**Background**

Small shirt printers work by hand, one colour at a time, on stock frames stretched with mesh. They need a free-standing manual screen printing press for four colours and four shirts, which one printer can run from one standing place. Every colour must be printable on every shirt while it stays where it was loaded. Buyers compare prices closely, so this is a mid-priced product. About 1,000 presses a year will be built.

**Goals**

- Print areas up to 350 x 400 mm on adult shirts.
- Take frames up to 600 x 600 mm outside and 20 to 35 mm thick, weighing up to 2.5 kg with ink. Frames are changed without tools.
- Repeat each colour within 0.2 mm over the whole board.
- Lift the front edge of a 600 mm frame at least 400 mm above the shirt, and hold it there unaided.
- Need no more than 40 N of hand force at that edge.
- Allow a gap of 1 to 4 mm between mesh and work, and goods up to 25 mm thick.

**Constraints**

- Fit a clear floor area of 2.3 x 2.3 m in use, with 600 mm frames fitted.
- Weigh no more than 100 kg without frames.
- Present the shirt 0.8 to 1.0 m above the floor, and stand level on floors that are out by up to 50 mm.
- Carry a squeegee load of 150 N anywhere on a shirt board, without yielding or tipping.
- Work indoors among textile inks, water and cleaning solvents.
- Ship as a kit that two people can put together with hand tools.

---

## Four frames in 2.3 m

Four 600 mm frames side by side need 2.4 m before any gap, so a straight bench is too long. A ring fits. Fixed boards under turning heads would also let every colour reach every shirt, but the printer would have to walk round. I therefore put four platens and four hinged heads on two carousels that turn independently on one upright shaft, so that any colour and any shirt can be brought to one standing place.

Neighbouring frames must not meet, so each rear edge must stay more than 300 mm from the shaft. With the hinge at 98 mm and the clamp's back 275 mm beyond it, a 35 mm thick frame's rear edge is still 339 mm out when raised, and 324 mm with the clamp set at its highest. Lowered, its front corners sweep a circle of 2.06 m.

## What the squeegee load does

The worst place is a platen's tip, 970 mm from the shaft: 150 N × 0.97 m = 146 Nm.

- **Platen arm:** 80 x 40 x 2 mm tube. At the outer bolt holes, 120 Nm gives about 28 MPa. With the load at the platen's middle, the tube bends about 0.27 mm.
- **Lower turntable:** 12 mm plate. A strip as wide as the arm, less its bolt holes, sees 85 MPa.
- **Hub bearings:** two 6008, 72 mm between centres, so 146 / 0.072 = 2.0 kN each.
- **Tipping:** the outer feet stand 570 mm from the shaft. Between two legs the tipping edge is only 403 mm out. The load overturns with 150 × 0.567 = 85 Nm, and about 100 kg of press resists with 395 Nm.

The column is four like panels of 3 mm sheet, bolted at their laps. They pack flat, which a welded column doesn't. A folded 8 mm cap ties their tops together and carries the shaft.

## Colour on colour

| Option | Play at the platen's tip | Result |
|---|---|---|
| A detent at each turntable's rim, 0.02 mm play each | 0.02 × 970/182 + 0.02 × 970/142 = 0.24 mm | over 0.2 mm |
| Blade on the head, entering a gate on the platen arm | 0.02 × 970/268 = 0.07 mm | chosen |

The gate ties head and platen directly and sits further out. Two 52 mm wheels first guide the arm to within 1 mm a side. The blade's nose tapers from 7.8 to 4.8 mm, so it enters the 7.82 mm roller gap from up to 1.5 mm off centre. Each roller stands on an eccentric spacer, which sets the play.

## Lifting the screen

With a 2.5 kg frame, a level head weighs on its hinge with about 23 Nm, of which the bare head is an estimated 9 Nm. A counterweight has at most 80 mm behind the hinge. It would need 29 kg per head, or 117 kg in all, which is more than the whole press may weigh. Two extension springs per head do the work instead.

They run from eye bolts near the shaft to ears on the arm. Wire of 3.8 mm, 25 mm outside diameter and 21 coils give 10.6 N/mm. Each spring pulls 340 N with the head up and 525 N with it down, while its lever shrinks from 38 to 23 mm. The pair therefore gives 26 Nm up and about 24 Nm down, with a peak of 28 Nm. Coil stress is 660 MPa at 525 N. The hooks' stress and fatigue life have still to be worked out, since one spring alone can't hold up a full screen.

The lift ends at 33 degrees, where a heel plate lands flat on a urethane buffer. Above the upper turntable there is room for only 7 mm of buffer. Standing it on a stop plate below, in a hole through the turntable, makes room for 15 mm.

## Holding and setting the frame

A 250 mm wide channel grips the frame's rear rail. Two star knobs press a bar down on it, and the opening runs from 0 to 40 mm. The channel is 6 mm plate, because the knobs try to spring its jaws open.

Slots in channel and bracket let the clamp rise 28 mm. The channel lands on a down-stop that screws up 30 mm and down 5 mm, which sets the mesh gap. Four tilt screws set each screen parallel to the platens.

## Pieces and processes at 1,000 a year

Sheet, tube and bar need no dedicated moulds at this volume.

| Piece | Material | Process | What it asks |
|---|---|---|---|
| Column panels, legs, gates | 3 mm S235 | laser, press brake, powder coat | inside radius of one thickness |
| Cap, clamp brackets, channels | 8, 5 and 6 mm S235 | the same, with holes drilled or tapped as needed | reliefs, masked threads |
| Turntables, stop plate | 12 and 8 mm S235 | laser, drill, tap, coat | flat outlines |
| Ear, heel and platen plates | 3 mm S235 | laser, weld to arms, coat | room for the torch |
| Platen and print arms | S235 tube | saw, drill, weld, coat | stock sections; sleeves under bolts through 2 mm walls |
| Shaft; platen hub, hinge pins | C45; S235 | turn | seats and faces cut together |
| Posts under the eye bolts | 11SMnPb30 hexagon bar | saw, drill, tap, zinc plate | a stock size |
| Blades | 420 stainless | cut, drill, harden, grind | flat faces |
| Platens | 18 mm faced MDF | router, varnish on the edges | blind pilot holes |
| Pressure bars | 6063-T6 | saw extrusion, drill | even walls |
| Springs | zinc-coated spring steel wire | coil | coned ends with hooks |

Bearings, pillow blocks, wheels, rollers and their spacers, feet, down-stops, buffers, knobs, thrust pads, turnbuckles, eye bolts and fasteners are bought.

Beside wet inks and wash water, bright spring wire would rust and bare MDF edges can't be kept dry. The springs are therefore coiled from zinc-coated wire, and the platens' edges are sealed with polyurethane varnish after routing. The shaft and hinge pins stay bright to fit their bearings, so they get a film of grease.

## Order of assembly

1. Weld and coat the arms.
2. Bolt the shaft to the cap and the panels to the cap, then close the seams. Add legs and feet.
3. Press the bearings into the hub, screw on the lower turntable and lower it onto the greased shaft. Add arms, gates, down-stops and platens.
4. True the upper turntable's two flange bearings on a mandrel and pin them. Lower the unit onto a spacer, so that the heads' weight takes the play out of the hub bearings.
5. Grease the hinge pins. Add heads, clamps, turnbuckles and springs.
6. Set rollers, stops and tilt, trying every head at every platen.

## Check against the brief

| Target | Verdict |
|---|---|
| 350 x 400 mm print | Met: platen 450 mm wide, with 470 mm of length under a 350 mm wide print |
| Frames 600 mm, 20 to 35 mm thick, no tools | Met: opens to 40 mm |
| 0.2 mm repeat | To be tested: 0.07 mm from the blade's play, plus whatever its 0.01 mm thickness tolerance and the bearings add |
| 400 mm lift, held | Met by sums: 490 mm; springs 26 Nm against 20 Nm |
| 40 N by hand | To be checked with the dampers: without them, 28 Nm less 8 Nm of bare head, over 0.885 m, is 23 N at most |
| Gap 1 to 4 mm, goods 25 mm | Range met: clamp rises 28 mm from a 2 mm gap, so 30 mm against 25 + 4 = 29 mm, and the down-stop also goes lower. To be tested at the screen's front, which drops as the channel springs |
| 2.3 m floor | Met: 2.06 m |
| 100 kg | To be weighed with the dampers: the estimate comes close to it without them, so weight must come off first, for instance by windows in the lower turntable between the arms |
| 0.8 to 1.0 m high, floor out by 50 mm | Met: platen top at 891 mm; feet adjust 131 mm |
| 150 N anywhere | Arm and turntable hold at 28 and 85 MPa against a yield of 235 MPa, the hub bearings at 2.0 kN against a static rating of about 11 kN, and tipping by the sum above; to be tested where the legs' bolts pull on the 3 mm column walls, which need backing plates if they yield |
| Inks, water, solvents | To be tested: most steel is coated, plated or stainless, the springs are of zinc-coated wire and the platens' edges are varnished. The shaft and hinge pins are bright steel and rely on a film of grease, which must be renewed when solvent has washed it off |
| Kit for two people, hand tools | To be tested: both hubs leave the works assembled, and the rest is bolted, screwed or hooked together |
| Mid price | Not costed: parts and work must be priced, dampers included, before release |

Weak spots:

- An empty head let go from level reaches its buffer with about 18 Nm × 0.58 rad = 10 J. It should be led up by hand. Buffer, hinge blocks and the arm's tail need a test under that blow. The clamp can also strike a hand or face above it, so each head needs a hydraulic damper that slows only its rise. Its room beside the springs and its damping within the 40 N of hand force have still to be worked out, and four dampers add cost and weight to a press already near 100 kg.
- A lowered 2.5 kg screen is only balanced, and must be started upward by hand.
- Hard-tightened knobs spring the channel; the screen's front drops an estimated 1 mm per kN. That eats into the mesh gap, so tilt must be set with the knobs tight, and the lower jaw must be stiffened if the gap still wanders from one tightening to the next.
- The carousels have no detent, and the platens neither slide nor level.

The model that follows doesn't have the dampers, so the need for a head that rises safely when let go is missed. They must be in before the press is released.

design.py (build123d, millimetres) builds the pieces and their assembly, and ends with product, the parts list, where each made piece names the folder of its shop programs. Part 1 of 2:

FILE: design.py
"""Manual screen printing press: four heads and four platens on two carousels that turn on one shaft."""

import math

from build123d import *


SHEET, PLATE = 3, 8  # the inside radius of a bend in sheet is one thickness
BEND = 2 * SHEET  # from a flange's outer face to where the flat begins
CLEAR = 9  # hole for M8
QUARTERS = (0, 90, 180, 270)

# Column: four like panels, each with a lap that is bolted behind the next
COLUMN, COLUMN_H, COLUMN_Z = 190, 585, 163
LAP, SEAM_IN, SEAM_YS = 34, 18, (25, 205, 385, 565)
WINDOW_W, WINDOW_H, WINDOW_Y = 120, 240, 425
LEG_BOLT_YS = (15, 145, 275)
CAP_T, CAP_R, CAP_W, CAP_DEPTH, CAP_PLAY = 8, 10, 80, 48, 0.25  # its corners rest on the panels; the coats fill the play
CAP_Z = COLUMN_Z + COLUMN_H + CAP_T
CAP_BOLT, CAP_OUT = CAP_Z - COLUMN_Z - SEAM_YS[-1], COLUMN / 2 - SHEET - CAP_PLAY

# Legs and feet: heights from the leg's underside, reaches from the column's face
LEG_Z, LEG_H, LEG_REACH, LEG_SLOPE, LEG_FLANGE = 137, 320, 495, 32, 45
LEG_RIB, LEG_RIB_W = (50, 440), 36  # the flange on the sloping edge: from and to, width
LEG_RIM, LEG_STRUT, LEG_SLOT = 38, 18, 58
LEG_HOLES = ((238, 49, 36), (186, 61, 56), (101, 86, 106))  # reach, height, diameter
FOOT_AT, FOOT_D, FOOT_PAD, FOOT_H = (56, 475), 14, 78, 198

# Shaft and turntables
SHAFT_D, SHAFT_PLAY, SHAFT_CHAMFER = 25, 0.02, 1.5  # a slip fit in UCF205 flange bearings
COLLAR_D, COLLAR_H, SHOULDER_D, SHOULDER_H, STUD_D, STUD_L = 60, 12, 48, 14, 20, 40
DOWEL_D, KEY_X, KEY_L, KEY_HOLE = 5, 22, 14, 5.2  # a pin in the collar holds the shaft while its nut is tightened
BEARING_BORE, BEARING_D, BEARING_W, JOURNAL_PLAY, SEAT_GRIP = 40, 68, 15, 0.01, 0.02  # two bearings 6008 in the platens' hub
HUB_D, HUB_BORE, HUB_H, HUB_FLANGE, HUB_FLANGE_T, HUB_SEAT = 80, 60, 87, 120, 15, 48  # the flange is faced with the upper bore
HUB_Z, HUB_CHAMFER, JOURNAL_H = CAP_Z + SHOULDER_H, 0.8, SHOULDER_H + HUB_H - 1
SPACER_T = 3  # through it the heads' weight takes the play out of the hub's bearings
UNIT_SIDE, UNIT_BOLTS, UNIT_FLANGE, UNIT_H, UNIT_RING = 95, 70, 14, 35.8, 33.7  # UCF205, above and below the upper disc
UNIT_GRUBS, UNIT_GRUB_Z, UNIT_CLEAR = (30, 150), 30.8, 42
UNIT_DOWELS, UNIT_DOWEL_L = [(-42, 0), (42, 0)], 40  # the pair is trued on a mandrel, then drilled through and pinned
LOWER_D, LOWER_T, LOWER_Z = 365, 12, HUB_Z + HUB_SEAT
UPPER_D, UPPER_Z = 284, HUB_Z + HUB_H + SPACER_T + UNIT_H + PLATE
LOWER_TOP, UPPER_TOP = LOWER_Z + LOWER_T, UPPER_Z + PLATE
SHAFT_H = round(UPPER_TOP + UNIT_H + 6 - CAP_Z)

# Stations: x is the distance from the shaft
ARM_W, ARM_H, WALL, TUBE_R, ARM_FROM, ARM_TO = 80, 40, 2, 4, 58, 860
ARM_TOP = LOWER_TOP + ARM_H
SLEEVE_D, SLEEVE_HOLE = 15, 15.5  # a sleeve under each bolt, welded in and ground flush, keeps the tube from being crushed
ARM_BOLTS = [(x, y) for x in (95, 168) for y in (-25, 25)]
GUIDE_SCREWS = [(84, y) for y in (-47, 47)]  # their heads flank the arm's root
PLATEN_X, PLATEN_L, PLATEN_W, PLATEN_T, PLATEN_R = 420, 550, 450, 18, 50
TONGUE_L, TONGUE_W, TONGUE_ROOT, SHOULDER_DROP = 58, 72, 104, 22
SEAT_X, SEAT_L, SEAT_W = 670, 340, 200  # the plate under a platen
PLATEN_SCREWS = [(SEAT_X + x, y) for x in (-145, 0, 145) for y in (-78, 78)]
PILOT_D, PILOT_DEPTH, WOOD_CLEAR, WOOD_HEAD = 2.8, 14, 4.5, 8
PLATEN_Z = ARM_TOP + SHEET
GATE_X, GATE_W, GATE_SHOULDER, GATE_FOOT, NOTCH_W, NOTCH_Y = 280, 124, (31, 41), (72, 56), 11, 12
GATE_BOLTS = [(GATE_X - 42, y) for y in (-22, 22)]
WHEEL_D, WHEEL_W, WHEEL_AT = 52, 20, (52, 73)
ROLLER_D, ROLLER_W, ROLLER_Y = 22, 7, 30.5  # bearing 608
ROLLER_SPACER, SPIGOT_D, THROW = 5, 11, 0.5  # each roller stands on an eccentric spacer, which sets the play
BLADE_T, BLADE_PLAY = 7.8, 0.02
ROLLER_AT = ((BLADE_T + BLADE_PLAY + ROLLER_D) / 2, ROLLER_Y)
STOP_X, STOP_D, STOP_T, STOP_STEM, STOP_L = 400, 32, 5, 10, 65  # the stem lets it go 30 up and 5 down

# Heads: x runs along the arm from its pivot, z is square to it
PIVOT_X, LIFT = 98, 33
BLOCK_H, BLOCK_BOLTS, BLOCK_FOOT, BLOCK_Y, GRUB_Y = 19, 56, 6, 37, 8.7  # pillow block KP001
PIVOT_Z = UPPER_TOP + BLOCK_H
BLOCK_SCREWS = [(PIVOT_X + x * BLOCK_BOLTS / 2, y * BLOCK_Y) for x in (-1, 1) for y in (-1, 1)]
PIN_D, PIN_PLAY, PIN_L, PIN_CHAMFER = 12, 0.02, 98, 0.8
HEAD_W, HEAD_H, HEAD_WALL, HEAD_R, HEAD_L = 50, 30, 4, 6, 264
TAIL_DROP, HEEL_L, HEEL_BACK = 9, 30, 46.5  # the raised arm's mitred tail is level, and a heel plate on it lands on the buffer
UP_STOP_X, BUFFER_D, BUFFER_BASE, BUFFER_STUD, BUFFER_HOLE = 62, 25, 2, 20, 31  # it stands on the stop plate, with room to bulge in a hole of the disc
BUFFER_H = PLATE + BLOCK_H - TAIL_DROP - SHEET
STOP_PLATE_L, STOP_PLATE_W = 156, 36
EAR_FROM, EAR_TO, EAR_AT, EAR_TIP, EAR_HOLE = 210, 260, (230, 114), 9, 6.5
BLADE_X, BLADE_L, BLADE_H = 176, 32, 28
BLADE_ROOT, BLADE_SCREWS, BLADE_HOLE = (62, 8), (-24, 24), 4.5
BLADE_PINS, BLADE_PIN_D, BLADE_PIN_L, BLADE_PIN_IN = (-10, 10), 3, 12, 7
NOSE_T, NOSE_ANGLE = 4.8, 15  # the blade's lead-in
CLAMP_X, CLAMP_W, CLAMP_H, JAW = 275, 250, 80, 44
CLAMP_T = 6
LOBE, LOBE_ROOT, LOBE_TIP, RECESS, RECESS_W = 50, 18, (62, 96), 33, 84  # the top flange: a lobe under each knob
OFF_CONTACT = 2  # from the platen to the underside of a clamped screen
CLAMP_Z = PLATEN_Z + PLATEN_T + OFF_CONTACT - CLAMP_T - PIVOT_Z
SLOT_Y, SLOT_L, WING_SLOT, CLAMP_BOLT_Z = 40, 40, 24, -4
BRACKET_T, BRACKET_L, BRACKET_BOLTS, WING_W, WING_TOP = 5, 70, (222, 248), 20, 22
TILT_SCREWS = [(x, y) for x in (213, 257) for y in (-16, 16)]  # they stand on the arm and set each screen parallel to the platens
KNOB_Y, KNOB_OUT, KNOB_D, KNOB_H, KNOB_STUD, KNOB_PITCH = 77, 26, 50, 25, 75, 1.25
BAR_BASE, BAR_W, BAR_H, BAR_WALL, BAR_HOLE = 24, 20, 12.5, 1.5, 8.5
PAD_D, PAD_H, PAD_FLOOR = 16, 9, 4  # thrust pad DIN 6311, inside the pressure bar
POINT_D, POINT_L, POINT_NECK, RING_Z, RING_WIRE = 6, 7.5, 5.4, 2.6, 0.8  # thrust point DIN 6332, which snaps into the pad's ring
RIVET_NUT = {8: (11, 16, 1.5, 23, 8), 10: (13, 19, 2, 22, 10)}  # hole, head, its thickness, length, thread
OPENING = CLAMP_H - CLAMP_T - BAR_H - RIVET_NUT[8][3] + RIVET_NUT[8][2]

# Springs
EYE_R, EYE_RING, EYE_WIRE, EYE_COLLAR, EYE_SHANK = 75, 14, 8, 20, 13  # the sizes of DIN 580 M8
EYE_SPACER, EYE_FLATS = 28, 22
HOOK_SEAT = 10  # the hooks rock on the eye, so many degrees above its middle
BUCKLE_L, BUCKLE_BODY, BUCKLE_EYE, BUCKLE_WIRE = 106, 68, 6, 4.4  # 8 of take-up is left
FORK_W, FORK_GAP, FORK_T, FORK_THROAT, FORK_SEAT = 11, 8, 2.5, 13, (0.25, 0, -0.7)
SPRING_D, SPRING_WIRE, SPRING_COILS, SPRING_FREE = 25, 3.8, 21, 122

PLATENS_TURN, CLAMPS_OPEN = -2.5, (0, 0, 0, 35)

UP, DOWN = (Align.CENTER, Align.CENTER, Align.MIN), (Align.CENTER, Align.CENTER, Align.MAX)
EYE_AT = (EYE_R / math.sqrt(2),) * 2
UNIT_HOLES = [(x * UNIT_BOLTS / 2, y * UNIT_BOLTS / 2) for x in (-1, 1) for y in (-1, 1)]


def sin(degrees):
    return math.sin(math.radians(degrees))


def cos(degrees):
    return math.cos(math.radians(degrees))


def tan(degrees):
    return math.tan(math.radians(degrees))


def flange(width, height, corner=5, holes=(), t=SHEET, r=SHEET):
    """A square bend up from a sheet that ends at x = 0, and the flat beyond it. holes: (y, z, diameter)."""
    with BuildPart(mode=Mode.PRIVATE) as bent:
        with BuildSketch(Plane.YZ):
            Rectangle(width, t, align=(Align.CENTER, Align.MIN))
        revolve(axis=Axis((0, 0, r + t), (0, -1, 0)), revolution_arc=90)
        with BuildSketch(Plane.YZ.offset(r)) as flat:
            with Locations((0, r + t)):
                Rectangle(width, height - r - t, align=(Align.CENTER, Align.MIN))
            fillet(flat.vertices().group_by(Axis.Y)[-1], corner)
            for y, z, d in holes:
                with Locations((y, z)):
                    Circle(d / 2, mode=Mode.SUBTRACT)
        extrude(amount=t)
    return bent.part


def make_column_panel():
    """Outer face on z = 0, y up."""
    lap_x, edge_x = SHEET + BEND - COLUMN / 2, COLUMN / 2 - SHEET - 1
    with BuildPart() as panel:
        with BuildSketch():
            with Locations((lap_x, 0)):
                Rectangle(edge_x - lap_x, COLUMN_H, align=Align.MIN)
            with Locations((0, WINDOW_Y)):
                SlotOverall(WINDOW_H, WINDOW_W, rotation=90, mode=Mode.SUBTRACT)
            with Locations(*[(COLUMN / 2 - SEAM_IN, y) for y in SEAM_YS], *[(0, y) for y in (*LEG_BOLT_YS, SEAM_YS[-1])]):
                Circle(CLEAR / 2, mode=Mode.SUBTRACT)
        extrude(amount=SHEET)
        with Locations(Pos(lap_x, COLUMN_H / 2) * Rot(0, 0, 180)):
            add(flange(COLUMN_H, LAP, holes=[(COLUMN_H / 2 - y, SEAM_IN, CLEAR) for y in SEAM_YS]))
    return panel.part


def make_column_cap():
    """Drawn with its top on z = 0 and its four tapped flanges up; the corners between them stay flat."""
    flat = CAP_OUT - CAP_T - CAP_R
    with BuildPart() as cap:
        with BuildSketch():
            RectangleRounded(COLUMN, COLUMN, BEND)
            with PolarLocations(flat, 4):
                Rectangle(COLUMN, CAP_W + 2 * CAP_T, align=(Align.MIN, Align.CENTER), mode=Mode.SUBTRACT)
                with GridLocations(0, CAP_W + CAP_T, 1, 2):
                    SlotOverall(2 * CAP_T, CAP_T, mode=Mode.SUBTRACT)
            Circle(STUD_D / 2 + 0.25, mode=Mode.SUBTRACT)
            with Locations((KEY_X, 0)):
                Circle(KEY_HOLE / 2, mode=Mode.SUBTRACT)
        extrude(amount=CAP_T)
        with PolarLocations(flat, 4):
            add(flange(CAP_W, CAP_DEPTH, holes=[(0, CAP_BOLT, 8)], t=CAP_T, r=CAP_R))
    return cap.part


def make_leg():
    """The web's outer face on z = 0; x is up and y points away from the column."""
    def edge(reach, under=0):
        return LEG_H - reach * tan(LEG_SLOPE) - under / cos(LEG_SLOPE), reach

    def rim(under):
        return LEG_RIM, (edge(0, under)[0] - LEG_RIM) / tan(LEG_SLOPE)

    low, mid = LEG_STRUT + LEG_SLOT, LEG_FLANGE / 2
    back, sole = (COLUMN_Z - LEG_Z - 2, edge(BEND)[0] - 2), (3 * BEND, LEG_REACH)
    with BuildPart() as leg:
        with BuildSketch():
            Polygon((BEND, BEND), edge(BEND), edge(LEG_REACH), (BEND, LEG_REACH), align=None)
            with BuildSketch(mode=Mode.SUBTRACT) as slot:
                Polygon(rim(low), edge(LEG_RIM, low), edge(LEG_RIM, LEG_STRUT), rim(LEG_STRUT), align=None)
                fillet(slot.vertices(), 3)
            for reach, height, d in LEG_HOLES:
                with Locations((height, reach)):
                    Circle(d / 2, mode=Mode.SUBTRACT)
        extrude(amount=SHEET)
        with Locations(Pos(sum(back) / 2, BEND) * Rot(0, 0, -90)):
            add(flange(back[1] - back[0], LEG_FLANGE, 10, [(COLUMN_Z + y - LEG_Z - sum(back) / 2, mid, CLEAR) for y in LEG_BOLT_YS]))
        with Locations(Pos(BEND, sum(sole) / 2) * Rot(0, 0, 180)):
            add(flange(sole[1] - sole[0], LEG_FLANGE, 10, [(sum(sole) / 2 - y, mid, FOOT_D + 1) for y in FOOT_AT]))
        with Locations(Pos(*edge(sum(LEG_RIB) / 2)) * Rot(0, 0, LEG_SLOPE)):
            add(flange((LEG_RIB[1] - LEG_RIB[0]) / cos(LEG_SLOPE), LEG_RIB_W, 25))
    return leg.part


def make_centre_shaft():
    """The collar's underside on z = 0; the M20 end hangs below it."""
    with BuildPart() as shaft:
        Cylinder(COLLAR_D / 2, COLLAR_H, align=UP)
        Cylinder(SHOULDER_D / 2, SHOULDER_H, align=UP)
        Cylinder((BEARING_BORE - JOURNAL_PLAY) / 2, JOURNAL_H, align=UP)
        Cylinder((SHAFT_D - SHAFT_PLAY) / 2, SHAFT_H, align=UP)
        Cylinder(STUD_D / 2, STUD_L, align=DOWN)
        rims = shaft.edges().filter_by(GeomType.CIRCLE).group_by(Axis.Z)
        chamfer([*rims[0], rims[-2].sort_by(SortBy.RADIUS)[-1], *rims[-1]], SHAFT_CHAMFER)
        with Locations((KEY_X, 0)):
            Cylinder(DOWEL_D / 2, KEY_L / 2 + 1, align=UP, mode=Mode.SUBTRACT)
    return shaft.part


def make_platen_hub():
    with BuildPart() as hub:
        Cylinder(HUB_D / 2, HUB_H, align=UP)
        with Locations((0, 0, HUB_SEAT)):
            Cylinder(HUB_FLANGE / 2, HUB_FLANGE_T, align=DOWN)
        Hole(HUB_BORE / 2)
        with Locations((0, 0, 0), (0, 0, HUB_H - BEARING_W)):
            Cylinder((BEARING_D - SEAT_GRIP) / 2, BEARING_W, align=UP, mode=Mode.SUBTRACT)
        ends = hub.edges().filter_by(GeomType.CIRCLE).group_by(Axis.Z)
        chamfer(ends[0] + ends[-1], HUB_CHAMFER)
        with Locations(*UNIT_HOLES):
            Hole(10 / 2)
    return hub.part


def turntable(outline, thickness, bore, holes, dowels=()):
    """A plate that is bolted to a hub, with the holes of one quarter as (diameter, places); those of 6 and 8 are tapped."""
    with BuildPart() as disc:
        extrude(outline, thickness)
        Hole(bore / 2)
        with Locations(*UNIT_HOLES):
            Hole(11 / 2)
        for d, places in holes:
            with PolarLocations(0, 4), Locations(*places):
                Hole(d / 2)
        for place in dowels:
            with Locations(place):
                Hole(DOWEL_D / 2)
    return disc.part


def make_lower_turntable():
    return turntable(Circle(LOWER_D / 2), LOWER_T, HUB_D + 0.6, [(8, ARM_BOLTS + GUIDE_SCREWS)])


def make_upper_turntable():
    return turntable(Circle(UPPER_D / 2), PLATE, UNIT_CLEAR, [(6, BLOCK_SCREWS), (BUFFER_HOLE, [(UP_STOP_X, 0)]), (CLEAR, [EYE_AT])], UNIT_DOWELS)


def make_stop_plate():
    """Lies between the upper disc and the bearing under it; its four tongues carry the buffers."""
    with BuildSketch() as cross:
        RectangleRounded(UNIT_SIDE, UNIT_SIDE, (UNIT_SIDE - UNIT_BOLTS) / 2)
        for turn in QUARTERS[:2]:
            RectangleRounded(STOP_PLATE_L, STOP_PLATE_W, 8, rotation=turn)
        fillet(cross.vertices().filter_by(lambda v: math.isclose(min(abs(v.X), abs(v.Y)), STOP_PLATE_W / 2) and math.isclose(max(abs(v.X), abs(v.Y)), UNIT_SIDE / 2)), 4)
    return turntable(cross.sketch, PLATE, UNIT_CLEAR, [(8, [(UP_STOP_X, 0)])], UNIT_DOWELS)


def make_platen_arm():
    """The top face on z = 0."""
    with BuildPart() as arm:
        with BuildSketch(Plane.YZ.offset(ARM_FROM)), Locations((0, -ARM_H / 2)):
            RectangleRounded(ARM_W, ARM_H, TUBE_R)
            RectangleRounded(ARM_W - 2 * WALL, ARM_H - 2 * WALL, TUBE_R - WALL, mode=Mode.SUBTRACT)
        extrude(amount=ARM_TO - ARM_FROM)
        with Locations(*ARM_BOLTS, *GATE_BOLTS):
            CounterBoreHole(CLEAR / 2, SLEEVE_HOLE / 2, WALL)
        with Locations((STOP_X, 0)):
            Hole(RIVET_NUT[STOP_STEM][0] / 2)
    return arm.part


def make_platen_plate():
    with BuildPart() as plate:
        with BuildSketch(), Locations((SEAT_X, 0)):
            RectangleRounded(SEAT_L, SEAT_W, 15)
        extrude(amount=SHEET)
        with Locations(*[Pos(*at) * Rot(180, 0, 0) for at in PLATEN_SCREWS]):
            CounterSinkHole(WOOD_CLEAR / 2, WOOD_HEAD / 2, counter_sink_angle=90)
    return plate.part


def make_platen():
    tip = PLATEN_X + PLATEN_L
    root = tip - TONGUE_L
    half = [(PLATEN_X, PLATEN_W / 2), (root - SHOULDER_DROP, PLATEN_W / 2), (root, TONGUE_ROOT / 2), (tip, TONGUE_W / 2)]
    with BuildPart() as platen:
        with BuildSketch() as outline:
            Polygon(*[(x, -y) for x, y in half], *half[::-1], align=None)
            fillet(outline.vertices().filter_by_position(Axis.X, PLATEN_X, root), PLATEN_R)
            fillet(outline.vertices().group_by(Axis.X)[-1], 3)
        extrude(amount=PLATEN_T)
        with Locations(*PLATEN_SCREWS):
            Cylinder(PILOT_D / 2, PILOT_DEPTH, align=UP, mode=Mode.SUBTRACT)
    return platen.part


def make_gate():
    """Outer face on z = 0, y up from the foot's underside; the foot points to the shaft."""
    horn = GATE_W / 2 - WHEEL_AT[0]
    top = WHEEL_AT[1] + horn + 1
    half = [(GATE_W / 2, BEND), (GATE_W / 2, top), (WHEEL_AT[0] - horn + 1, top), GATE_SHOULDER]
    with BuildPart() as gate:
        with BuildSketch() as outline:
            Polygon(*half, *[(-x, y) for x, y in half[::-1]], align=None)
            fillet(outline.vertices().group_by(Axis.Y)[-1], horn)
            fillet(outline.vertices().filter_by_position(Axis.Y, 0, GATE_SHOULDER[1]), 5)
            with Locations((0, GATE_SHOULDER[1])):
                SlotOverall(2 * (GATE_SHOULDER[1] - NOTCH_Y), NOTCH_W, rotation=90, mode=Mode.SUBTRACT)
            for x, y, d in ((*WHEEL_AT, CLEAR), (ROLLER_AT[0], ROLLER_Y - THROW, SPIGOT_D + 0.2)):
                with Locations((-x, y), (x, y)):
                    Circle(d / 2, mode=Mode.SUBTRACT)
        extrude(amount=SHEET)
        with Locations(Pos(0, BEND) * Rot(0, 0, -90)):
            add(flange(*GATE_FOOT, holes=[(y, GATE_X - x, CLEAR) for x, y in GATE_BOLTS]))
    return gate.part


def make_print_arm():
    with BuildPart() as arm:
        with BuildSketch(Plane.YZ.offset(HEAD_L)):
            RectangleRounded(HEAD_W, HEAD_H, HEAD_R)
            RectangleRounded(HEAD_W - 2 * HEAD_WALL, HEAD_H - 2 * HEAD_WALL, HEAD_R - HEAD_WALL, mode=Mode.SUBTRACT)
        extrude(amount=-HEAD_L - 2 * HEAD_H)
        split(bisect_by=Plane((0, 0, 0), z_dir=(sin(LIFT), 0, cos(LIFT))).offset(-TAIL_DROP))
        with Locations(Rot(90, 0, 0)):
            Hole(PIN_D / 2)
        with Locations(*[(x, 0) for x in BRACKET_BOLTS]):
            Hole(CLEAR / 2)
        for d, places in ((4, BLADE_SCREWS), (BLADE_PIN_D, BLADE_PINS)):
            with Locations(*[(BLADE_X + x, 0, HEAD_WALL - HEAD_H / 2) for x in places]):
                Hole(d / 2, HEAD_WALL)
    return arm.part


def make_heel_plate():
    with BuildPart() as heel:
        with BuildSketch():
            RectangleRounded(HEEL_L, HEAD_W, 2)
        extrude(amount=SHEET)
    return heel.part


def make_hinge_pin():
    with BuildPart() as pin:
        Cylinder((PIN_D - PIN_PLAY) / 2, PIN_L)
        chamfer(pin.edges().filter_by(GeomType.CIRCLE), PIN_CHAMFER)
    return pin.part


def make_ear_plate():
    x, y = EAR_AT
    half = [(EAR_TO, HEAD_W / 2), (x + EAR_TIP, y + EAR_TIP), (x - EAR_TIP, y + EAR_TIP), (EAR_FROM, HEAD_W / 2)]
    with BuildPart() as ears:
        with BuildSketch() as outline:
            Polygon(*half, *[(x, -y) for x, y in half[::-1]], align=None)
            fillet(outline.vertices().filter_by(lambda v: abs(v.Y) > y), EAR_TIP)
            with Locations((x, y), (x, -y)):
                Circle(EAR_HOLE / 2, mode=Mode.SUBTRACT)
            with Locations(*[(x, 0) for x in BRACKET_BOLTS]):
                Circle(CLEAR / 2, mode=Mode.SUBTRACT)
        extrude(amount=SHEET)
    return ears.part


def blade_outline():
    with BuildSketch(mode=Mode.PRIVATE) as outline:
        Rectangle(BLADE_L, BLADE_H, align=(Align.CENTER, Align.MAX))
        fillet(outline.vertices().group_by(Axis.Y)[0], 8)
        Rectangle(*BLADE_ROOT, align=(Align.CENTER, Align.MAX))
        fillet(outline.vertices().filter_by_position(Axis.Y, -BLADE_ROOT[1], -BLADE_ROOT[1]), 2)
    return outline.sketch

def make_blade():
    """The locating blade, its root on y = 0; hardened, and ground on the nose and both faces, to 0.01 in thickness."""
    with BuildPart() as blade:
        extrude(blade_outline(), BLADE_T / 2, both=True)
        for side in (-1, 1):
            split(bisect_by=Plane((0, -BLADE_H, side * NOSE_T / 2), z_dir=(0, sin(NOSE_ANGLE), -side * cos(NOSE_ANGLE))))
        with Locations(*[Pos(x, 0) * Rot(-90, 0, 0) for x in BLADE_SCREWS]):
            Hole(BLADE_HOLE / 2)
        with Locations(*[Pos(x, 0) * Rot(-90, 0, 0) for x in BLADE_PINS]):
            Hole(BLADE_PIN_D / 2, BLADE_PIN_IN + 1)
    return blade.part

def make_clamp_bracket():
    """The face that backs the channel down to its lower bend on z = 0, y = 0 at the arm's axis; the flange lies on the arm."""
    top, bottom = HEAD_H / 2 - BRACKET_T, CLAMP_Z + 2 * CLAMP_T
    holes = [(0, CLAMP_X - x, CLEAR) for x in BRACKET_BOLTS] + [(y, CLAMP_X - x, 6) for x, y in TILT_SCREWS]
    with BuildPart() as bracket:
        with BuildSketch():
            with Locations((0, (top + bottom) / 2)):
                Rectangle(2 * SLOT_Y, top - bottom)
            with Locations(*[(x, (WING_TOP + bottom) / 2) for x in (-SLOT_Y, SLOT_Y)]):
                SlotOverall(WING_TOP - bottom, WING_W, rotation=90)
            with Locations(*[(x, CLAMP_BOLT_Z + (WING_SLOT - CLEAR) / 2) for x in (-SLOT_Y, SLOT_Y)]):
                SlotOverall(WING_SLOT, CLEAR, rotation=90, mode=Mode.SUBTRACT)
        extrude(amount=BRACKET_T)
        with Locations(Pos(0, top) * Rot(0, 0, 90)):
            add(flange(HEAD_W, BRACKET_L, holes=holes, t=BRACKET_T, r=BRACKET_T))
    return bracket.part


def make_clamp_channel():
    """The back on z = 0, y up from the lower jaw's underside."""
    half = [(CLAMP_W / 2, LOBE_ROOT), (LOBE_TIP[1], LOBE), (LOBE_TIP[0], LOBE), (RECESS_W / 2, RECESS)]
    with BuildPart() as channel:
        with BuildSketch(), Locations((0, CLAMP_H / 2)):
            Rectangle(CLAMP_W, CLAMP_H - 4 * CLAMP_T)
            with Locations((-SLOT_Y, 0), (SLOT_Y, 0)):
                SlotOverall(SLOT_L, CLEAR, rotation=90, mode=Mode.SUBTRACT)
        extrude(amount=CLAMP_T)
        with Locations(Pos(0, 2 * CLAMP_T) * Rot(0, 0, -90)):
            add(flange(CLAMP_W, JAW, t=CLAMP_T, r=CLAMP_T))
        with Locations(Pos(0, CLAMP_H - 2 * CLAMP_T) * Rot(0, 0, 90)):
            add(flange(CLAMP_W, LOBE, holes=[(y, KNOB_OUT, RIVET_NUT[8][0]) for y in (-KNOB_Y, KNOB_Y)], t=CLAMP_T, r=CLAMP_T))
        with BuildSketch(Plane.XZ.offset(-CLAMP_H)):
            with Locations((0, LOBE_ROOT)):
                Rectangle(CLAMP_W, LOBE, align=(Align.CENTER, Align.MIN))
            with BuildSketch(mode=Mode.SUBTRACT) as lobes:
                Polygon(*half, *[(-x, y) for x, y in half[::-1]], align=None)
                fillet(lobes.vertices().filter_by_position(Axis.Y, RECESS, LOBE), 15)
        extrude(amount=CLAMP_T, mode=Mode.SUBTRACT)
    return channel.part


def make_pressure_bar():
    """A hollow extrusion along y, its sole on z = 0."""
    with BuildPart() as bar:
        with BuildSketch(Plane.XZ):
            Rectangle(BAR_BASE, BAR_WALL, align=(Align.CENTER, Align.MIN))
            with Locations((0, BAR_H / 2)):
                Rectangle(BAR_W, BAR_H)
                Rectangle(BAR_W - 2 * BAR_WALL, BAR_H - 2 * BAR_WALL, mode=Mode.SUBTRACT)
        extrude(amount=CLAMP_W / 2, both=True)
        with Locations((0, -KNOB_Y, BAR_H), (0, KNOB_Y, BAR_H)):
            Hole(BAR_HOLE / 2, BAR_WALL)
    return bar.part


def make_eye_spacer():
    """Tapped M8 right through: the eye is screwed in from above, a bolt from below."""
    with BuildPart() as spacer:
        with BuildSketch():
            RegularPolygon(EYE_FLATS / 2, 6, major_radius=False)
        extrude(amount=EYE_SPACER)
        Hole(8 / 2)
    return spacer.part


def ring(bore, outside, height, z=0):
    with BuildPart() as part, Locations((0, 0, z)):
        Cylinder(outside / 2, height, align=UP)
        Hole(bore / 2)
    return part.part


def make_arm_sleeve():
    return ring(CLEAR, SLEEVE_D, ARM_H - WALL)


def make_spring():
    # Zinc-coated wire of grade DH, wound without initial tension: it pulls 340 N with the head up and 525 N with it down.
    # Each end is coned down to a hook of 9 inside. The hook at the eye bolt is 26 long with a mouth of 12, so that it
    # goes over the eye and the coils stand clear of the next head's spring; a tube from end to end
    return ring(SPRING_D - 2 * SPRING_WIRE, SPRING_D, SPRING_L)


# Bought parts


def hexagon(flats, height):
    with BuildPart(mode=Mode.PRIVATE) as part:
        with BuildSketch():
            RegularPolygon(flats / 2, 6, major_radius=False)
        extrude(amount=height)
        Cone(0.475 * flats + 1.732 * height, 0.475 * flats, height, align=UP, mode=Mode.INTERSECT)
    return part.part


def make_bolt(d, length, flats, head, collar=0):
    with BuildPart() as bolt:
        add(hexagon(flats, head))
        Cylinder(d / 2, length, align=DOWN)
        if collar:
            Cylinder(collar / 2, 1.2, align=UP)
    return bolt.part


def make_nut(d, flats, height, collar=0):
    with BuildPart() as nut:
        add(hexagon(flats, height))
        if collar:
            Cylinder(collar / 2, 1.2, align=UP)
        Hole(d / 2)
    return nut.part


def make_dome_nut():
    # it is run down until it jams on the stud's end, a turn further than drawn
    with BuildPart() as nut:
        add(hexagon(21, 11.2))
        Cylinder(10, 18, align=UP)
        with Locations((0, 0, 18)):
            Sphere(10)
        Cylinder(FOOT_D / 2, 16.8, align=UP, mode=Mode.SUBTRACT)
    return nut.part


def make_cap_screw(d, length, head, key):
    with BuildPart() as screw:
        Cylinder(head / 2, d, align=UP)
        Cylinder(d / 2, length, align=DOWN)
        with BuildSketch(Plane.XY.offset(d)):
            RegularPolygon(key / 2, 6, major_radius=False)
        extrude(amount=-0.55 * d, mode=Mode.SUBTRACT)
    return screw.part


def make_carriage_bolt():
    """DIN 603 M8 x 25: its square neck lies in a slot."""
    with BuildPart() as bolt:
        with BuildSketch(Plane.XZ):
            with BuildLine():
                Polyline((0, 4.5), (0, -25), (4, -25), (4, 0), (10, 0))
                TangentArc((0, 4.5), (10, 0), tangent=(1, 0))
            make_face()
        revolve(axis=Axis.Z)
        Box(8, 8, 5, align=DOWN)
    return bolt.part


def make_stop_screw(d, length, pad, thickness):
    """A round pad, its face on z = 0; a key turns it from below, by a socket in the stem's end."""
    with BuildPart() as screw:
        Cylinder(pad / 2, thickness, align=DOWN)
        chamfer(screw.edges().sort_by(Axis.Z)[-1], thickness / 5)
        Cylinder(d / 2, thickness + length, align=DOWN)
        with BuildSketch(Plane.XY.offset(-thickness - length)):
            RegularPolygon(d / 4, 6, major_radius=False)
        extrude(amount=d / 2, mode=Mode.SUBTRACT)
    return screw.part


def make_spring_pin(d, length):
    return ring(0.6 * d, d, length, -length)


def make_roller_spacer():
    """The bore on the axis; hexagon and spigot stand THROW to -y."""
    with BuildPart() as spacer:
        Cylinder(6, ROLLER_SPACER, align=UP)
        with Locations((0, -THROW)):
            add(hexagon(16, ROLLER_SPACER - 1))
            Cylinder(SPIGOT_D / 2, SHEET - 0.5, align=DOWN)
        Hole(8.05 / 2)
    return spacer.part


def make_wood_screw():
    with BuildPart() as screw:
        with BuildSketch(Plane.XZ):
            Polygon((0, 0), (0, -16), (0.15, -16), (2, -11.2), (2, -2), (4, 0), align=None)
        revolve(axis=Axis.Z)
    return screw.part


def make_rivet_nut(d):
    # as sold; setting folds its neck into a collar behind the sheet
    hole, head, thick, length, thread = RIVET_NUT[d]
    with BuildPart() as nut:
        Cylinder(head / 2, thick, align=UP)
        Cylinder(hole / 2 - 0.05, length - thick, align=DOWN)
        Hole(d / 2)
        with Locations((0, 0, thick)):
            Hole(d / 2 + 0.5, length - thread)
    return nut.part


def make_levelling_foot():
    r = FOOT_PAD / 2
    with BuildPart() as foot:
        with BuildSketch(Plane.XZ):
            with BuildLine():
                Polyline((12, 19), (FOOT_D / 2, 21), (FOOT_D / 2, FOOT_H), (0, FOOT_H), (0, 0), (r, 0), (r, 3), (r - 5, 5))
                RadiusArc((r - 5, 5), (12, 19), -40)
            make_face()
        revolve(axis=Axis.Z)
    return foot.part


def make_hub_bearing_ring(outer):
    gap, middle = 0.03 * outer, (BEARING_BORE + BEARING_D) / 2
    with BuildPart() as inner:
        add(ring(BEARING_BORE, middle - 3 + 2 * gap, BEARING_W))
        add(ring(BEARING_BORE, middle + 3 + 2 * gap, BEARING_W / 3 + 2 * gap, BEARING_W / 3 - gap))
    return ring(middle - 3, BEARING_D, BEARING_W) - inner.part if outer else inner.part


def make_unit_housing():
    """Flange bearing of size UCF205, its back on z = 0."""
    with BuildPart() as housing:
        with BuildSketch():
            RectangleRounded(UNIT_SIDE, UNIT_SIDE, (UNIT_SIDE - UNIT_BOLTS) / 2)
        extrude(amount=UNIT_FLANGE)
        fillet(housing.edges().group_by(Axis.Z)[-1], 1.5)
        with Locations((0, 0, UNIT_FLANGE)):
            Cone(33.5, 31.3, 13, align=UP)
        with Locations(Pos(0, 0, 21.5) * Rot(90, 0, 0)):  # grease nipple
            Cylinder(3.5, 38, align=UP)
            Cylinder(2.2, 42, align=UP)
        with Locations((0, 0, 16)):
            Sphere(26.05, mode=Mode.SUBTRACT)
        Cylinder(37, 9.8, mode=Mode.SUBTRACT)
        with Locations(*UNIT_HOLES):
            Hole(6)
        with Locations(*UNIT_DOWELS):
            Hole(DOWEL_D / 2)
    return housing.part


def make_unit_outer_ring():
    with BuildPart() as outer, Locations((0, 0, 16)):
        Sphere(26)
        Cylinder(26, 17, mode=Mode.INTERSECT)
        Hole(UNIT_RING / 2 + 0.05)
    return outer.part


def make_unit_inner_ring():
    with BuildPart() as inner:
        with Locations((0, 0, UNIT_H)):
            Cylinder(UNIT_RING / 2, 34.1, align=DOWN)
        Hole(SHAFT_D / 2)
        with Locations(*unit_grubs(UNIT_RING / 2)):
            Hole(3, 8)
    return inner.part


def unit_grubs(radius):
    return [Rot(0, 0, turn) * Pos(radius, 0, UNIT_GRUB_Z) * Rot(0, 90, 0) for turn in UNIT_GRUBS]


def make_block_housing():
    """Pillow block KP001: the pin lies along y, the inner ring's long end to +y."""
    with BuildPart() as housing:
        with BuildSketch():
            SlotOverall(71, 16)
            with Locations((-BLOCK_BOLTS / 2, 0), (BLOCK_BOLTS / 2, 0)):
                Circle(3.5, mode=Mode.SUBTRACT)
        extrude(amount=BLOCK_FOOT)
        with BuildSketch(Plane.XZ):
            Rectangle(36, BLOCK_H, align=(Align.CENTER, Align.MIN))
            with Locations((0, BLOCK_H)):
                Circle(BLOCK_H - 1)
        extrude(amount=6.5, both=True)
        with Locations((0, 0, BLOCK_H)):
            Sphere(14.05, mode=Mode.SUBTRACT)
    return housing.part


def make_block_outer_ring():
    with BuildPart() as outer, Locations(Pos(0, 0, BLOCK_H) * Rot(90, 0, 0)):
        Sphere(14)
        Cylinder(14, 8, mode=Mode.INTERSECT)
        Hole(8.55)
    return outer.part


def make_block_inner_ring():
    with BuildPart() as inner, Locations(Pos(0, -4, BLOCK_H) * Rot(-90, 0, 0)):
        Cylinder(8.5, 15, align=UP)
        Hole(PIN_D / 2)
        with Locations(Pos(0, -8.5, 4 + GRUB_Y) * Rot(90, 0, 0)):
            Hole(2, 5)
    return inner.part


def make_grub_screw(d, length):
    with BuildPart() as screw:
        Cylinder(d / 2, length, align=DOWN)
        with BuildSketch():
            RegularPolygon(d / 4, 6, major_radius=False)
        extrude(amount=-d / 2, mode=Mode.SUBTRACT)
    return screw.part


def make_wheel_tyre():
    with BuildPart() as tyre:
        add(ring(38, WHEEL_D, WHEEL_W, 1))
        fillet(tyre.edges().filter_by(GeomType.CIRCLE).group_by(SortBy.RADIUS)[-1], 3)
    return tyre.part


def make_knob():
    with BuildPart() as knob:
        with BuildSketch(Plane.XY.offset(KNOB_H)) as star:
            Circle(KNOB_D / 2)
            with PolarLocations(KNOB_D * 0.7, 5):
                Circle(KNOB_D * 0.3, mode=Mode.SUBTRACT)
            fillet(star.vertices(), 4)
        extrude(amount=-12)
        fillet(knob.faces().sort_by(Axis.Z)[-1].edges(), 2)
        Cylinder(11, KNOB_H - 12, align=UP)
        Cylinder(4, 15, align=UP, mode=Mode.SUBTRACT)
    return knob.part


def make_knob_stud():
    """Its point on z = 0."""
    with BuildPart() as stud:
        Cylinder(POINT_D / 2, POINT_L, align=UP)
        chamfer(stud.edges().sort_by(Axis.Z)[0], 0.8)
        add(ring(POINT_NECK - 0.1, POINT_D, RING_WIRE + 0.2, RING_Z - 0.1), mode=Mode.SUBTRACT)
        with Locations((0, 0, POINT_L)):
            Cylinder(4, KNOB_STUD - POINT_L + 15, align=UP)
    return stud.part


def make_clamp_pad():
    """The floor of its bore on z = 0."""
    with BuildPart() as pad:
        with Locations((0, 0, -PAD_FLOOR)):
            Cylinder(PAD_D / 2, PAD_H, align=UP)
        Cylinder(POINT_D / 2 + 0.05, PAD_H, align=UP, mode=Mode.SUBTRACT)
        with Locations((0, 0, RING_Z)):
            Cylinder(POINT_D / 2 + RING_WIRE, RING_WIRE, align=UP, mode=Mode.SUBTRACT)
    return pad.part


def make_pad_ring():
    with BuildPart() as snap:
        add(ring(POINT_NECK, POINT_NECK + 2 * RING_WIRE, RING_WIRE, RING_Z))
        Box(POINT_D, 1, PAD_H, align=(Align.MIN, Align.CENTER, Align.MIN), mode=Mode.SUBTRACT)
    return snap.part


def make_eye_bolt():
    """M8, the eye in the xz plane, the collar's seat on z = 0."""
    with BuildPart() as eye:
        Cylinder(4, EYE_SHANK, align=DOWN)
        Cylinder(EYE_COLLAR / 2, 2.7, align=UP)
        with Locations((0, 0, 2.7)):
            Cone(9.8, 2.2, 3.3, align=UP)
        with Locations(Pos(0, 0, EYE_RING + EYE_WIRE / 2) * Rot(90, 0, 0)):
            Torus(EYE_RING, EYE_WIRE / 2)
    return eye.part


def make_buffer():
    with BuildPart() as buffer:
        Cylinder(BUFFER_D / 2 - 0.5, BUFFER_H - BUFFER_BASE, align=UP)
        fillet(buffer.edges().sort_by(Axis.Z)[-1], 1)
    return buffer.part


def make_turnbuckle():
    """M5, jaw and eye, with its two lock nuts: the jaw's bolt along z, the eye BUCKLE_L along x."""
    root, neck = FORK_THROAT + 3, BUCKLE_L - BUCKLE_EYE
    with BuildPart() as buckle:
        with BuildSketch():
            Circle(FORK_W / 2)
            Rectangle(root, FORK_W, align=(Align.MIN, Align.CENTER))
            Circle(5.2 / 2, mode=Mode.SUBTRACT)
        extrude(amount=FORK_GAP / 2 + FORK_T, both=True)
        Box(2 * FORK_THROAT, FORK_W, FORK_GAP, mode=Mode.SUBTRACT)
        with Locations(Pos(BUCKLE_L, 0) * Rot(90, 0, 0)):
            Torus(BUCKLE_EYE, BUCKLE_WIRE / 2)
        with Locations(Pos((root + neck) / 2, 0) * Rot(0, 90, 0)):
            Cylinder(2.5, neck - root + 1)
            for end in (Rot(0, 0, 0), Rot(180, 0, 0)):
                with Locations(end * Pos(0, 0, BUCKLE_BODY / 2)):
                    Cylinder(5, 8, align=DOWN)
                    add(hexagon(8, 2.7))
            Cylinder(3, 8, mode=Mode.SUBTRACT)
            with Locations((-4.6, 0), (4.6, 0)):
                Box(2.6, 4.5, BUCKLE_BODY - 8)
    return buckle.part


# Places
FLIP = Rot(180, 0, 0)
OUTWARD, INWARD = Location(Plane.YZ), Location(Plane((0, 0, 0), (0, -1, 0), (-1, 0, 0)))  # y up, z along +x or -x
faces = [Rot(0, 0, turn) for turn in QUARTERS]
stations = [Rot(0, 0, turn + PLATENS_TURN) for turn in QUARTERS]
HINGE = Pos(PIVOT_X, 0, PIVOT_Z) * Rot(0, -LIFT, 0)
heads = [face * HINGE for face in faces]
GATE = Pos(GATE_X, 0, ARM_TOP) * INWARD
CLAMP_TOP = CLAMP_Z + CLAMP_H
STOP_Z = PIVOT_Z + CLAMP_Z


def spring_line(side):
    """Where a head's turnbuckle lies, and the two ends of its spring: each hook lies behind the wire of an eye."""
    centre = Vector(EYE_AT[0], side * EYE_AT[1], UPPER_TOP + EYE_SPACER + EYE_RING + EYE_WIRE / 2)
    hole = (HINGE * Pos(EAR_AT[0], side * EAR_AT[1], -(HEAD_H + SHEET) / 2)).position
    eye = centre + (Vector(1, side).normalized() * cos(HOOK_SEAT) + Vector(0, 0, sin(HOOK_SEAT))) * EYE_RING
    pull, normal = (eye - hole).normalized(), Plane(HINGE).z_dir
    buckle = Location(Plane(hole, pull, normal - pull * normal.dot(pull))) * Pos(FORK_SEAT)
    return buckle, eye + pull * (EYE_WIRE + SPRING_WIRE) / 2, buckle.position + pull * (BUCKLE_L + BUCKLE_EYE - (BUCKLE_WIRE + SPRING_WIRE) / 2)


SPRING_L = (spring_line(1)[1] - spring_line(1)[2]).length

if __name__ == "__main__":
    SIDES = (-1, 1)

    def each(frames, places):
        return [frame * place for frame in frames for place in places]

    def copies(part, places):
        return [place * part for place in places]

    seams = each(faces, [Pos(COLUMN / 2, SEAM_IN - COLUMN / 2, COLUMN_Z + y) * OUTWARD for y in SEAM_YS])
    leg_bolts = each(faces, [Pos(COLUMN / 2 + SHEET, 0, COLUMN_Z + y) * OUTWARD for y in LEG_BOLT_YS])
    feet = each(faces, [Pos(COLUMN / 2 + x, 0) for x in FOOT_AT])
    discs = [Pos(0, 0, LOWER_Z) * Rot(0, 0, PLATENS_TURN), Pos(0, 0, UPPER_Z)]
    hub = Pos(0, 0, HUB_Z) * Rot(0, 0, PLATENS_TURN)
    hub_bearings = each([hub], [Pos(0, 0, z) for z in (0, HUB_H - BEARING_W)])
    units = [Pos(0, 0, UPPER_Z - PLATE) * FLIP, Pos(0, 0, UPPER_TOP)]
    grubs = each(units, unit_grubs((SHAFT_D - SHAFT_PLAY) / 2 + 6))
    unit_bolts = [Pos(*at, UPPER_TOP + UNIT_FLANGE) for at in UNIT_HOLES]
    gate_bolts = each(stations, [Pos(*at, ARM_TOP + SHEET) for at in GATE_BOLTS])
    wheels, rollers = (each(stations, [GATE * Pos(side * x, y, SHEET) for side in SIDES]) for x, y in (WHEEL_AT, ROLLER_AT))
    stops = each(stations, [Pos(STOP_X, 0, ARM_TOP)])
    up_stops = each(faces, [Pos(UP_STOP_X, 0, UPPER_Z + BUFFER_BASE)])
    blocks = each(faces, [Pos(PIVOT_X, side * BLOCK_Y, UPPER_TOP) * Rot(0, 0, 90 - 90 * side) for side in SIDES])
    eyes = each(faces, [Pos(*EYE_AT, UPPER_TOP + EYE_SPACER) * Rot(0, 0, 45)])
    bracket_bolts = each(heads, [Pos(x, 0, HEAD_H / 2 + BRACKET_T) for x in BRACKET_BOLTS])
    channel_bolts = each(heads, [Pos(CLAMP_X + CLAMP_T, side * SLOT_Y, CLAMP_BOLT_Z) * OUTWARD for side in SIDES])
    bars = [head * Pos(CLAMP_X + KNOB_OUT, 0, CLAMP_Z + CLAMP_T + gap) for head, gap in zip(heads, CLAMPS_OPEN)]
    pads = each(bars, [Pos(0, side * KNOB_Y, BAR_WALL + PAD_FLOOR) for side in SIDES])
    lines = [spring_line(side) for side in SIDES]
    buckles = each(faces, [place for place, _, _ in lines])
    buckle_bolts = each(buckles, [Pos(0, 0, FORK_GAP / 2 + FORK_T)])
    springs = each(faces, [Location(Plane(a, (b - a).cross(Vector(0, 0, 1)), b - a)) for _, a, b in lines])

    bolt = {length: make_bolt(8, length, 13, 8.1, 18) for length in (16, 20, 40, 50, 55)}
    nut = make_nut(8, 13, 8, 17.9)

    def nuts(bolts, grip, part=nut):
        return copies(part, each(bolts, [Pos(0, 0, -grip) * FLIP]))

    assembly = Compound(children=[
        *copies(make_column_panel(), each(faces, [Pos(COLUMN / 2, 0, COLUMN_Z) * INWARD])),  # Column panel
        *copies(bolt[16], seams),  # Seam bolt
        *nuts(seams, 2 * SHEET),  # Seam nut
        *copies(make_leg(), each(faces, [Location(Plane((COLUMN / 2, -LEG_FLANGE / 2, LEG_Z), (0, 0, 1), (0, 1, 0)))])),  # Leg
        *copies(bolt[16], leg_bolts),  # Leg bolt
        *nuts(leg_bolts, 2 * SHEET),  # Leg nut
        *copies(make_levelling_foot(), feet),  # Levelling foot
        *copies(make_nut(FOOT_D, 21, 12.8), each(feet, [Pos(0, 0, LEG_Z) * FLIP, Pos(0, 0, LEG_Z + SHEET)])),  # Foot nut
        *copies(make_dome_nut(), each(feet, [Pos(0, 0, FOOT_H - 15)])),  # Dome nut
        Pos(0, 0, CAP_Z) * FLIP * make_column_cap(),  # Column cap-1
        *copies(bolt[16], each(faces, [Pos(COLUMN / 2, 0, CAP_Z - CAP_BOLT) * OUTWARD])),  # Cap bolt
        Pos(0, 0, CAP_Z) * make_centre_shaft(),  # Centre shaft-1

        Pos(KEY_X, 0, CAP_Z + KEY_L / 2) * make_spring_pin(DOWEL_D, KEY_L),  # Shaft pin-1
        Pos(0, 0, CAP_Z - CAP_T - 3) * ring(21, 37, 3),  # Shaft washer-1
        Pos(0, 0, CAP_Z - CAP_T - 3) * FLIP * (make_nut(STUD_D, 30, 18) + ring(STUD_D, 26, 6, 18)),  # Shaft nut-1
        hub * make_platen_hub(),  # Platen hub-1
        *copies(make_hub_bearing_ring(outer=False), hub_bearings),  # Hub bearing inner ring
        *copies(make_hub_bearing_ring(outer=True), hub_bearings),  # Hub bearing outer ring
        discs[0] * make_lower_turntable(),  # Lower turntable-1
        *copies(make_cap_screw(10, 25, 16, 8), each(discs[:1], [Pos(*at, LOWER_T) for at in UNIT_HOLES])),  # Hub screw

        hub * ring(SHAFT_D + 0.2, SHOULDER_D, SPACER_T, HUB_H),  # Hub spacer-1
        discs[1] * make_upper_turntable(),  # Upper turntable-1
        Pos(0, 0, UPPER_Z - PLATE) * make_stop_plate(),  # Stop plate-1
        *copies(make_unit_housing(), units),  # Flange bearing housing
        *copies(make_unit_outer_ring(), units),  # Flange bearing outer ring
        *copies(make_unit_inner_ring(), units),  # Flange bearing inner ring
        *copies(make_grub_screw(6, 6), grubs),  # Bearing grub screw
        *copies(make_bolt(10, 55, 16, 6.4), unit_bolts),  # Bearing bolt
        *nuts(unit_bolts, 2 * (PLATE + UNIT_FLANGE), make_nut(10, 16, 8.4)),  # Bearing nut
        *copies(make_spring_pin(DOWEL_D, UNIT_DOWEL_L), [Pos(*at, UPPER_Z + UNIT_DOWEL_L / 2) for at in UNIT_DOWELS]),  # Bearing pin
        *copies(make_platen_arm(), each(stations, [Pos(0, 0, ARM_TOP)])),  # Platen arm
        *copies(make_arm_sleeve(), each(stations, [Pos(*at, LOWER_TOP + WALL) for at in ARM_BOLTS + GATE_BOLTS])),  # Arm sleeve
        *copies(bolt[50], each(stations, [Pos(*at, ARM_TOP) for at in ARM_BOLTS])),  # Arm bolt
        *copies(make_cap_screw(8, 10, 13, 6), each(stations, [Pos(*at, LOWER_TOP) for at in GUIDE_SCREWS])),  # Guide screw
        *copies(make_platen_plate(), each(stations, [Pos(0, 0, ARM_TOP)])),  # Platen plate
        *copies(make_platen(), each(stations, [Pos(0, 0, PLATEN_Z)])),  # Platen
        *copies(make_wood_screw(), each(stations, [Pos(*at, ARM_TOP) * FLIP for at in PLATEN_SCREWS])),  # Platen screw
        *copies(make_gate(), each(stations, [GATE])),  # Gate
        *copies(bolt[55], gate_bolts),  # Gate bolt
        *nuts(gate_bolts, SHEET + ARM_H),  # Gate nut
        *copies(make_wheel_tyre(), wheels),  # Guide wheel tyre
        *copies(ring(12.1, 38, WHEEL_W - 1, 1.5), wheels),  # Guide wheel hub
        *copies(ring(8, 12, WHEEL_W + 2), wheels),  # Guide wheel inner ring
        *copies(bolt[40], each(wheels, [Pos(0, 0, WHEEL_W + 2)])),  # Wheel bolt
        *nuts(wheels, SHEET),  # Wheel nut
        *copies(make_roller_spacer(), rollers),  # Roller spacer
        *copies(ring(8, 12.5, ROLLER_W), each(rollers, [Pos(0, 0, ROLLER_SPACER)])),  # Roller inner ring
        *copies(ring(13.1, ROLLER_D, ROLLER_W), each(rollers, [Pos(0, 0, ROLLER_SPACER)])),  # Roller outer ring
        *copies(make_cap_screw(8, 25, 13, 6), each(rollers, [Pos(0, 0, ROLLER_SPACER + ROLLER_W)])),  # Roller screw
        *nuts(rollers, SHEET),  # Roller nut
        *copies(make_rivet_nut(STOP_STEM), stops),  # Stop rivet nut
        *copies(make_nut(STOP_STEM, 16, 5), each(stops, [Pos(0, 0, RIVET_NUT[STOP_STEM][2])])),  # Stop lock nut
        *copies(make_stop_screw(STOP_STEM, STOP_L, STOP_D, STOP_T), each(stations, [Pos(STOP_X, 0, STOP_Z)])),  # Down-stop
        *copies(make_stop_screw(8, BUFFER_STUD, BUFFER_D, BUFFER_BASE), up_stops),  # Up-stop screw
        *copies(make_buffer(), up_stops),  # Up-stop buffer
        *copies(make_nut(8, 13, 6.8), each(faces, [Pos(UP_STOP_X, 0, UPPER_Z - PLATE) * FLIP])),  # Up-stop nut
        *copies(make_eye_bolt(), eyes),  # Eye bolt
        *copies(make_eye_spacer(), each(eyes, [Pos(0, 0, -EYE_SPACER) * Rot(0, 0, 30)])),  # Eye spacer
        *nuts(eyes, EYE_SPACER + PLATE, bolt[20]),  # Spacer bolt
        *copies(make_block_housing(), blocks),  # Pillow block housing
        *copies(make_block_outer_ring(), blocks),  # Pillow block outer ring
        *copies(make_block_inner_ring(), blocks),  # Pillow block inner ring
        *copies(make_grub_screw(4, 4), each(blocks, [Pos(0, GRUB_Y, BLOCK_H + (PIN_D - PIN_PLAY) / 2 + 4)])),  # Block grub screw
        *copies(make_bolt(6, 20, 10, 6.6, 14.2), each(faces, [Pos(*at, UPPER_TOP + BLOCK_FOOT) for at in BLOCK_SCREWS])),  # Block bolt
        *copies(make_print_arm(), heads),  # Print arm
        *copies(make_hinge_pin(), each(heads, [Rot(90, 0, 0)])),  # Hinge pin
        *copies(make_heel_plate(), each(faces, [Pos(PIVOT_X - HEEL_BACK + HEEL_L / 2, 0, UPPER_Z + BUFFER_H)])),  # Heel plate
        *copies(make_ear_plate(), each(heads, [Pos(0, 0, -HEAD_H / 2 - SHEET)])),  # Ear plate
        *copies(make_blade(), each(heads, [Pos(BLADE_X, 0, -HEAD_H / 2) * Rot(90, 0, 0)])),  # Blade
        *copies(make_cap_screw(4, 12, 7, 3), each(heads, [Pos(BLADE_X + x, 0, -HEAD_H / 2 - BLADE_ROOT[1]) * FLIP for x in BLADE_SCREWS])),  # Blade screw
        *copies(make_spring_pin(BLADE_PIN_D, BLADE_PIN_L), each(heads, [Pos(BLADE_X + x, 0, -HEAD_H / 2 - BLADE_PIN_IN) * FLIP for x in BLADE_PINS])),  # Blade pin
        *copies(make_clamp_bracket(), each(heads, [Pos(CLAMP_X, 0) * INWARD])),  # Clamp bracket
        *copies(make_grub_screw(6, 8), each(heads, [Pos(*at, HEAD_H / 2 + 8) for at in TILT_SCREWS])),  # Tilt screw
        *copies(bolt[50], bracket_bolts),  # Bracket bolt
        *nuts(bracket_bolts, BRACKET_T + HEAD_H + SHEET),  # Bracket nut
        *copies(make_clamp_channel(), each(heads, [Pos(CLAMP_X, 0, CLAMP_Z) * OUTWARD])),  # Clamp channel
        *copies(make_carriage_bolt(), channel_bolts),  # Channel bolt
        *nuts(channel_bolts, CLAMP_T + BRACKET_T),  # Channel nut
        *copies(make_rivet_nut(8), each(heads, [Pos(CLAMP_X + KNOB_OUT, side * KNOB_Y, CLAMP_TOP) for side in SIDES])),  # Clamp rivet nut
        *copies(make_pressure_bar(), bars),  # Pressure bar
        *copies(make_clamp_pad(), pads),  # Clamp pad
        *copies(make_pad_ring(), pads),  # Clamp pad ring
        *copies(make_knob(), each(pads, [Pos(0, 0, KNOB_STUD)])),  # Star knob
        *copies(make_knob_stud(), pads),  # Star knob stud
        *copies(make_turnbuckle(), buckles),  # Turnbuckle
        *copies(make_cap_screw(5, 20, 8.5, 4), buckle_bolts),  # Turnbuckle bolt
        *nuts(buckle_bolts, FORK_GAP + 2 * FORK_T, make_nut(5, 8, 4.7) + ring(5, 7, 1.5, 4.7)),  # Turnbuckle nut
        *copies(make_spring(), springs),  # Spring
    ])

    BLACK, BLUE, GREEN, ZINC, STEEL = "#101014 paint", "#1f3fe0 paint", "#1c3440 paint", "zinc steel", "mild steel S235"

    def point(place, *local):
        return list((place * Pos(*local)).position)

    def made(folder, finish, material=STEEL, **more):
        return {"folder": folder, "material": material, "finish": finish, **more}

    def bought(name, finish, material, grams, *threads):
        return {"bought": name, "finish": finish, "material": material, "grams": grams, "threads": list(threads)}

    def thread(male, d, pitch, z0, z1, place=Pos()):
        return {"male": male, "d": d, "pitch": pitch, "from": point(place, 0, 0, z0), "to": point(place, 0, 0, z1)}

    def flange_bolt(d, length, grams, threaded):
        return bought(f"hex flange bolt M{d} x {length}, class 8.8, zinc plated, DIN 6921", ZINC, "steel, class 8.8", grams, thread(True, d, {6: 1, 8: 1.25}[d], threaded - length, -length))

    def spring_pin(d, length, grams):
        return bought(f"slotted spring pin ISO 8752 {d} x {length}, heavy duty", "oiled spring steel", "spring steel", grams)

    def names(piece, k=None, per=1):
        """The copies of a piece at station k, or the first per of them."""
        return [f"{piece}-{(k or 0) * per + n + 1}" for n in range(per)]

    def at(k, counts):
        return [name for piece, per in counts.items() for name in names(piece, k, per)]

    def way(place, x, y, z):
        return list((place * Pos(x, y, z)).position - place.position)

    def put(copies, place=Pos(), move=(0, 0, 60), **more):
        return {"put": copies, "from": way(place, *Vector(move).normalized()), "travel": Vector(move).length, **more}

    UNIT, BLOCK, WHEEL = "square flange bearing with grub screws, shaft 25, bolts 70 apart", "pillow block KP001, shaft 12, 19 high, bolts 56 apart, with grub screws", "ball-bearing wheel 52 x 20, bore 8"
    KNOB, PAD = "star knob 50, M8x75 stud with thrust point DIN 6332", "thrust pad DIN 6311 S 16, with snap ring"
    UP_STOP, HUB_BEARING = "urethane buffer 25 x 15, 90 Shore A, stud M8 x 20 with hexagon socket", "sealed ball bearing 6008-2RS, 40 x 68 x 15"
    pieces = {
        "Column panel": made("column_panel", BLACK), "Column cap": made("column_cap", BLACK), "Leg": made("leg", BLACK),
        "Centre shaft": made("centre_shaft", "bright steel", "steel C45"), "Platen hub": made("platen_hub", GREEN),
        "Lower turntable": made("lower_turntable", BLUE), "Upper turntable": made("upper_turntable", BLUE), "Stop plate": made("stop_plate", BLUE),
        "Platen arm": made("platen_arm", BLACK), "Platen plate": made("platen_plate", BLACK),
        "Platen": made("platen", "#e8f1f8 plastic", "MDF"),  # melamine on both faces and varnish on the edges; one finish here
        "Gate": made("gate", BLUE), "Arm sleeve": made("arm_sleeve", BLACK),
        "Print arm": made("print_arm", BLUE), "Hinge pin": made("hinge_pin", "bright steel"), "Ear plate": made("ear_plate", BLUE), "Heel plate": made("heel_plate", BLUE),
        "Blade": made("blade", "stainless steel", "stainless steel 420"), "Eye spacer": made("eye_spacer", ZINC, "free-cutting steel 11SMnPb30"),
        "Clamp bracket": made("clamp_bracket", BLUE), "Clamp channel": made("clamp_channel", BLUE),
        "Pressure bar": made("pressure_bar", "aluminium", "aluminium 6063-T6"),
        "Spring": made("spring", ZINC, "spring steel"),
        **{name: flange_bolt(8, 16, 15.9, 13.5) for name in ("Seam bolt", "Leg bolt", "Cap bolt")},
        **{name: flange_bolt(8, 50, 28.4, 22) for name in ("Arm bolt", "Bracket bolt")},
        "Gate bolt": flange_bolt(8, 55, 30, 22), "Spacer bolt": flange_bolt(8, 20, 17.4, 17.5), "Wheel bolt": flange_bolt(8, 40, 24.7, 22), "Block bolt": flange_bolt(6, 20, 9, 18),
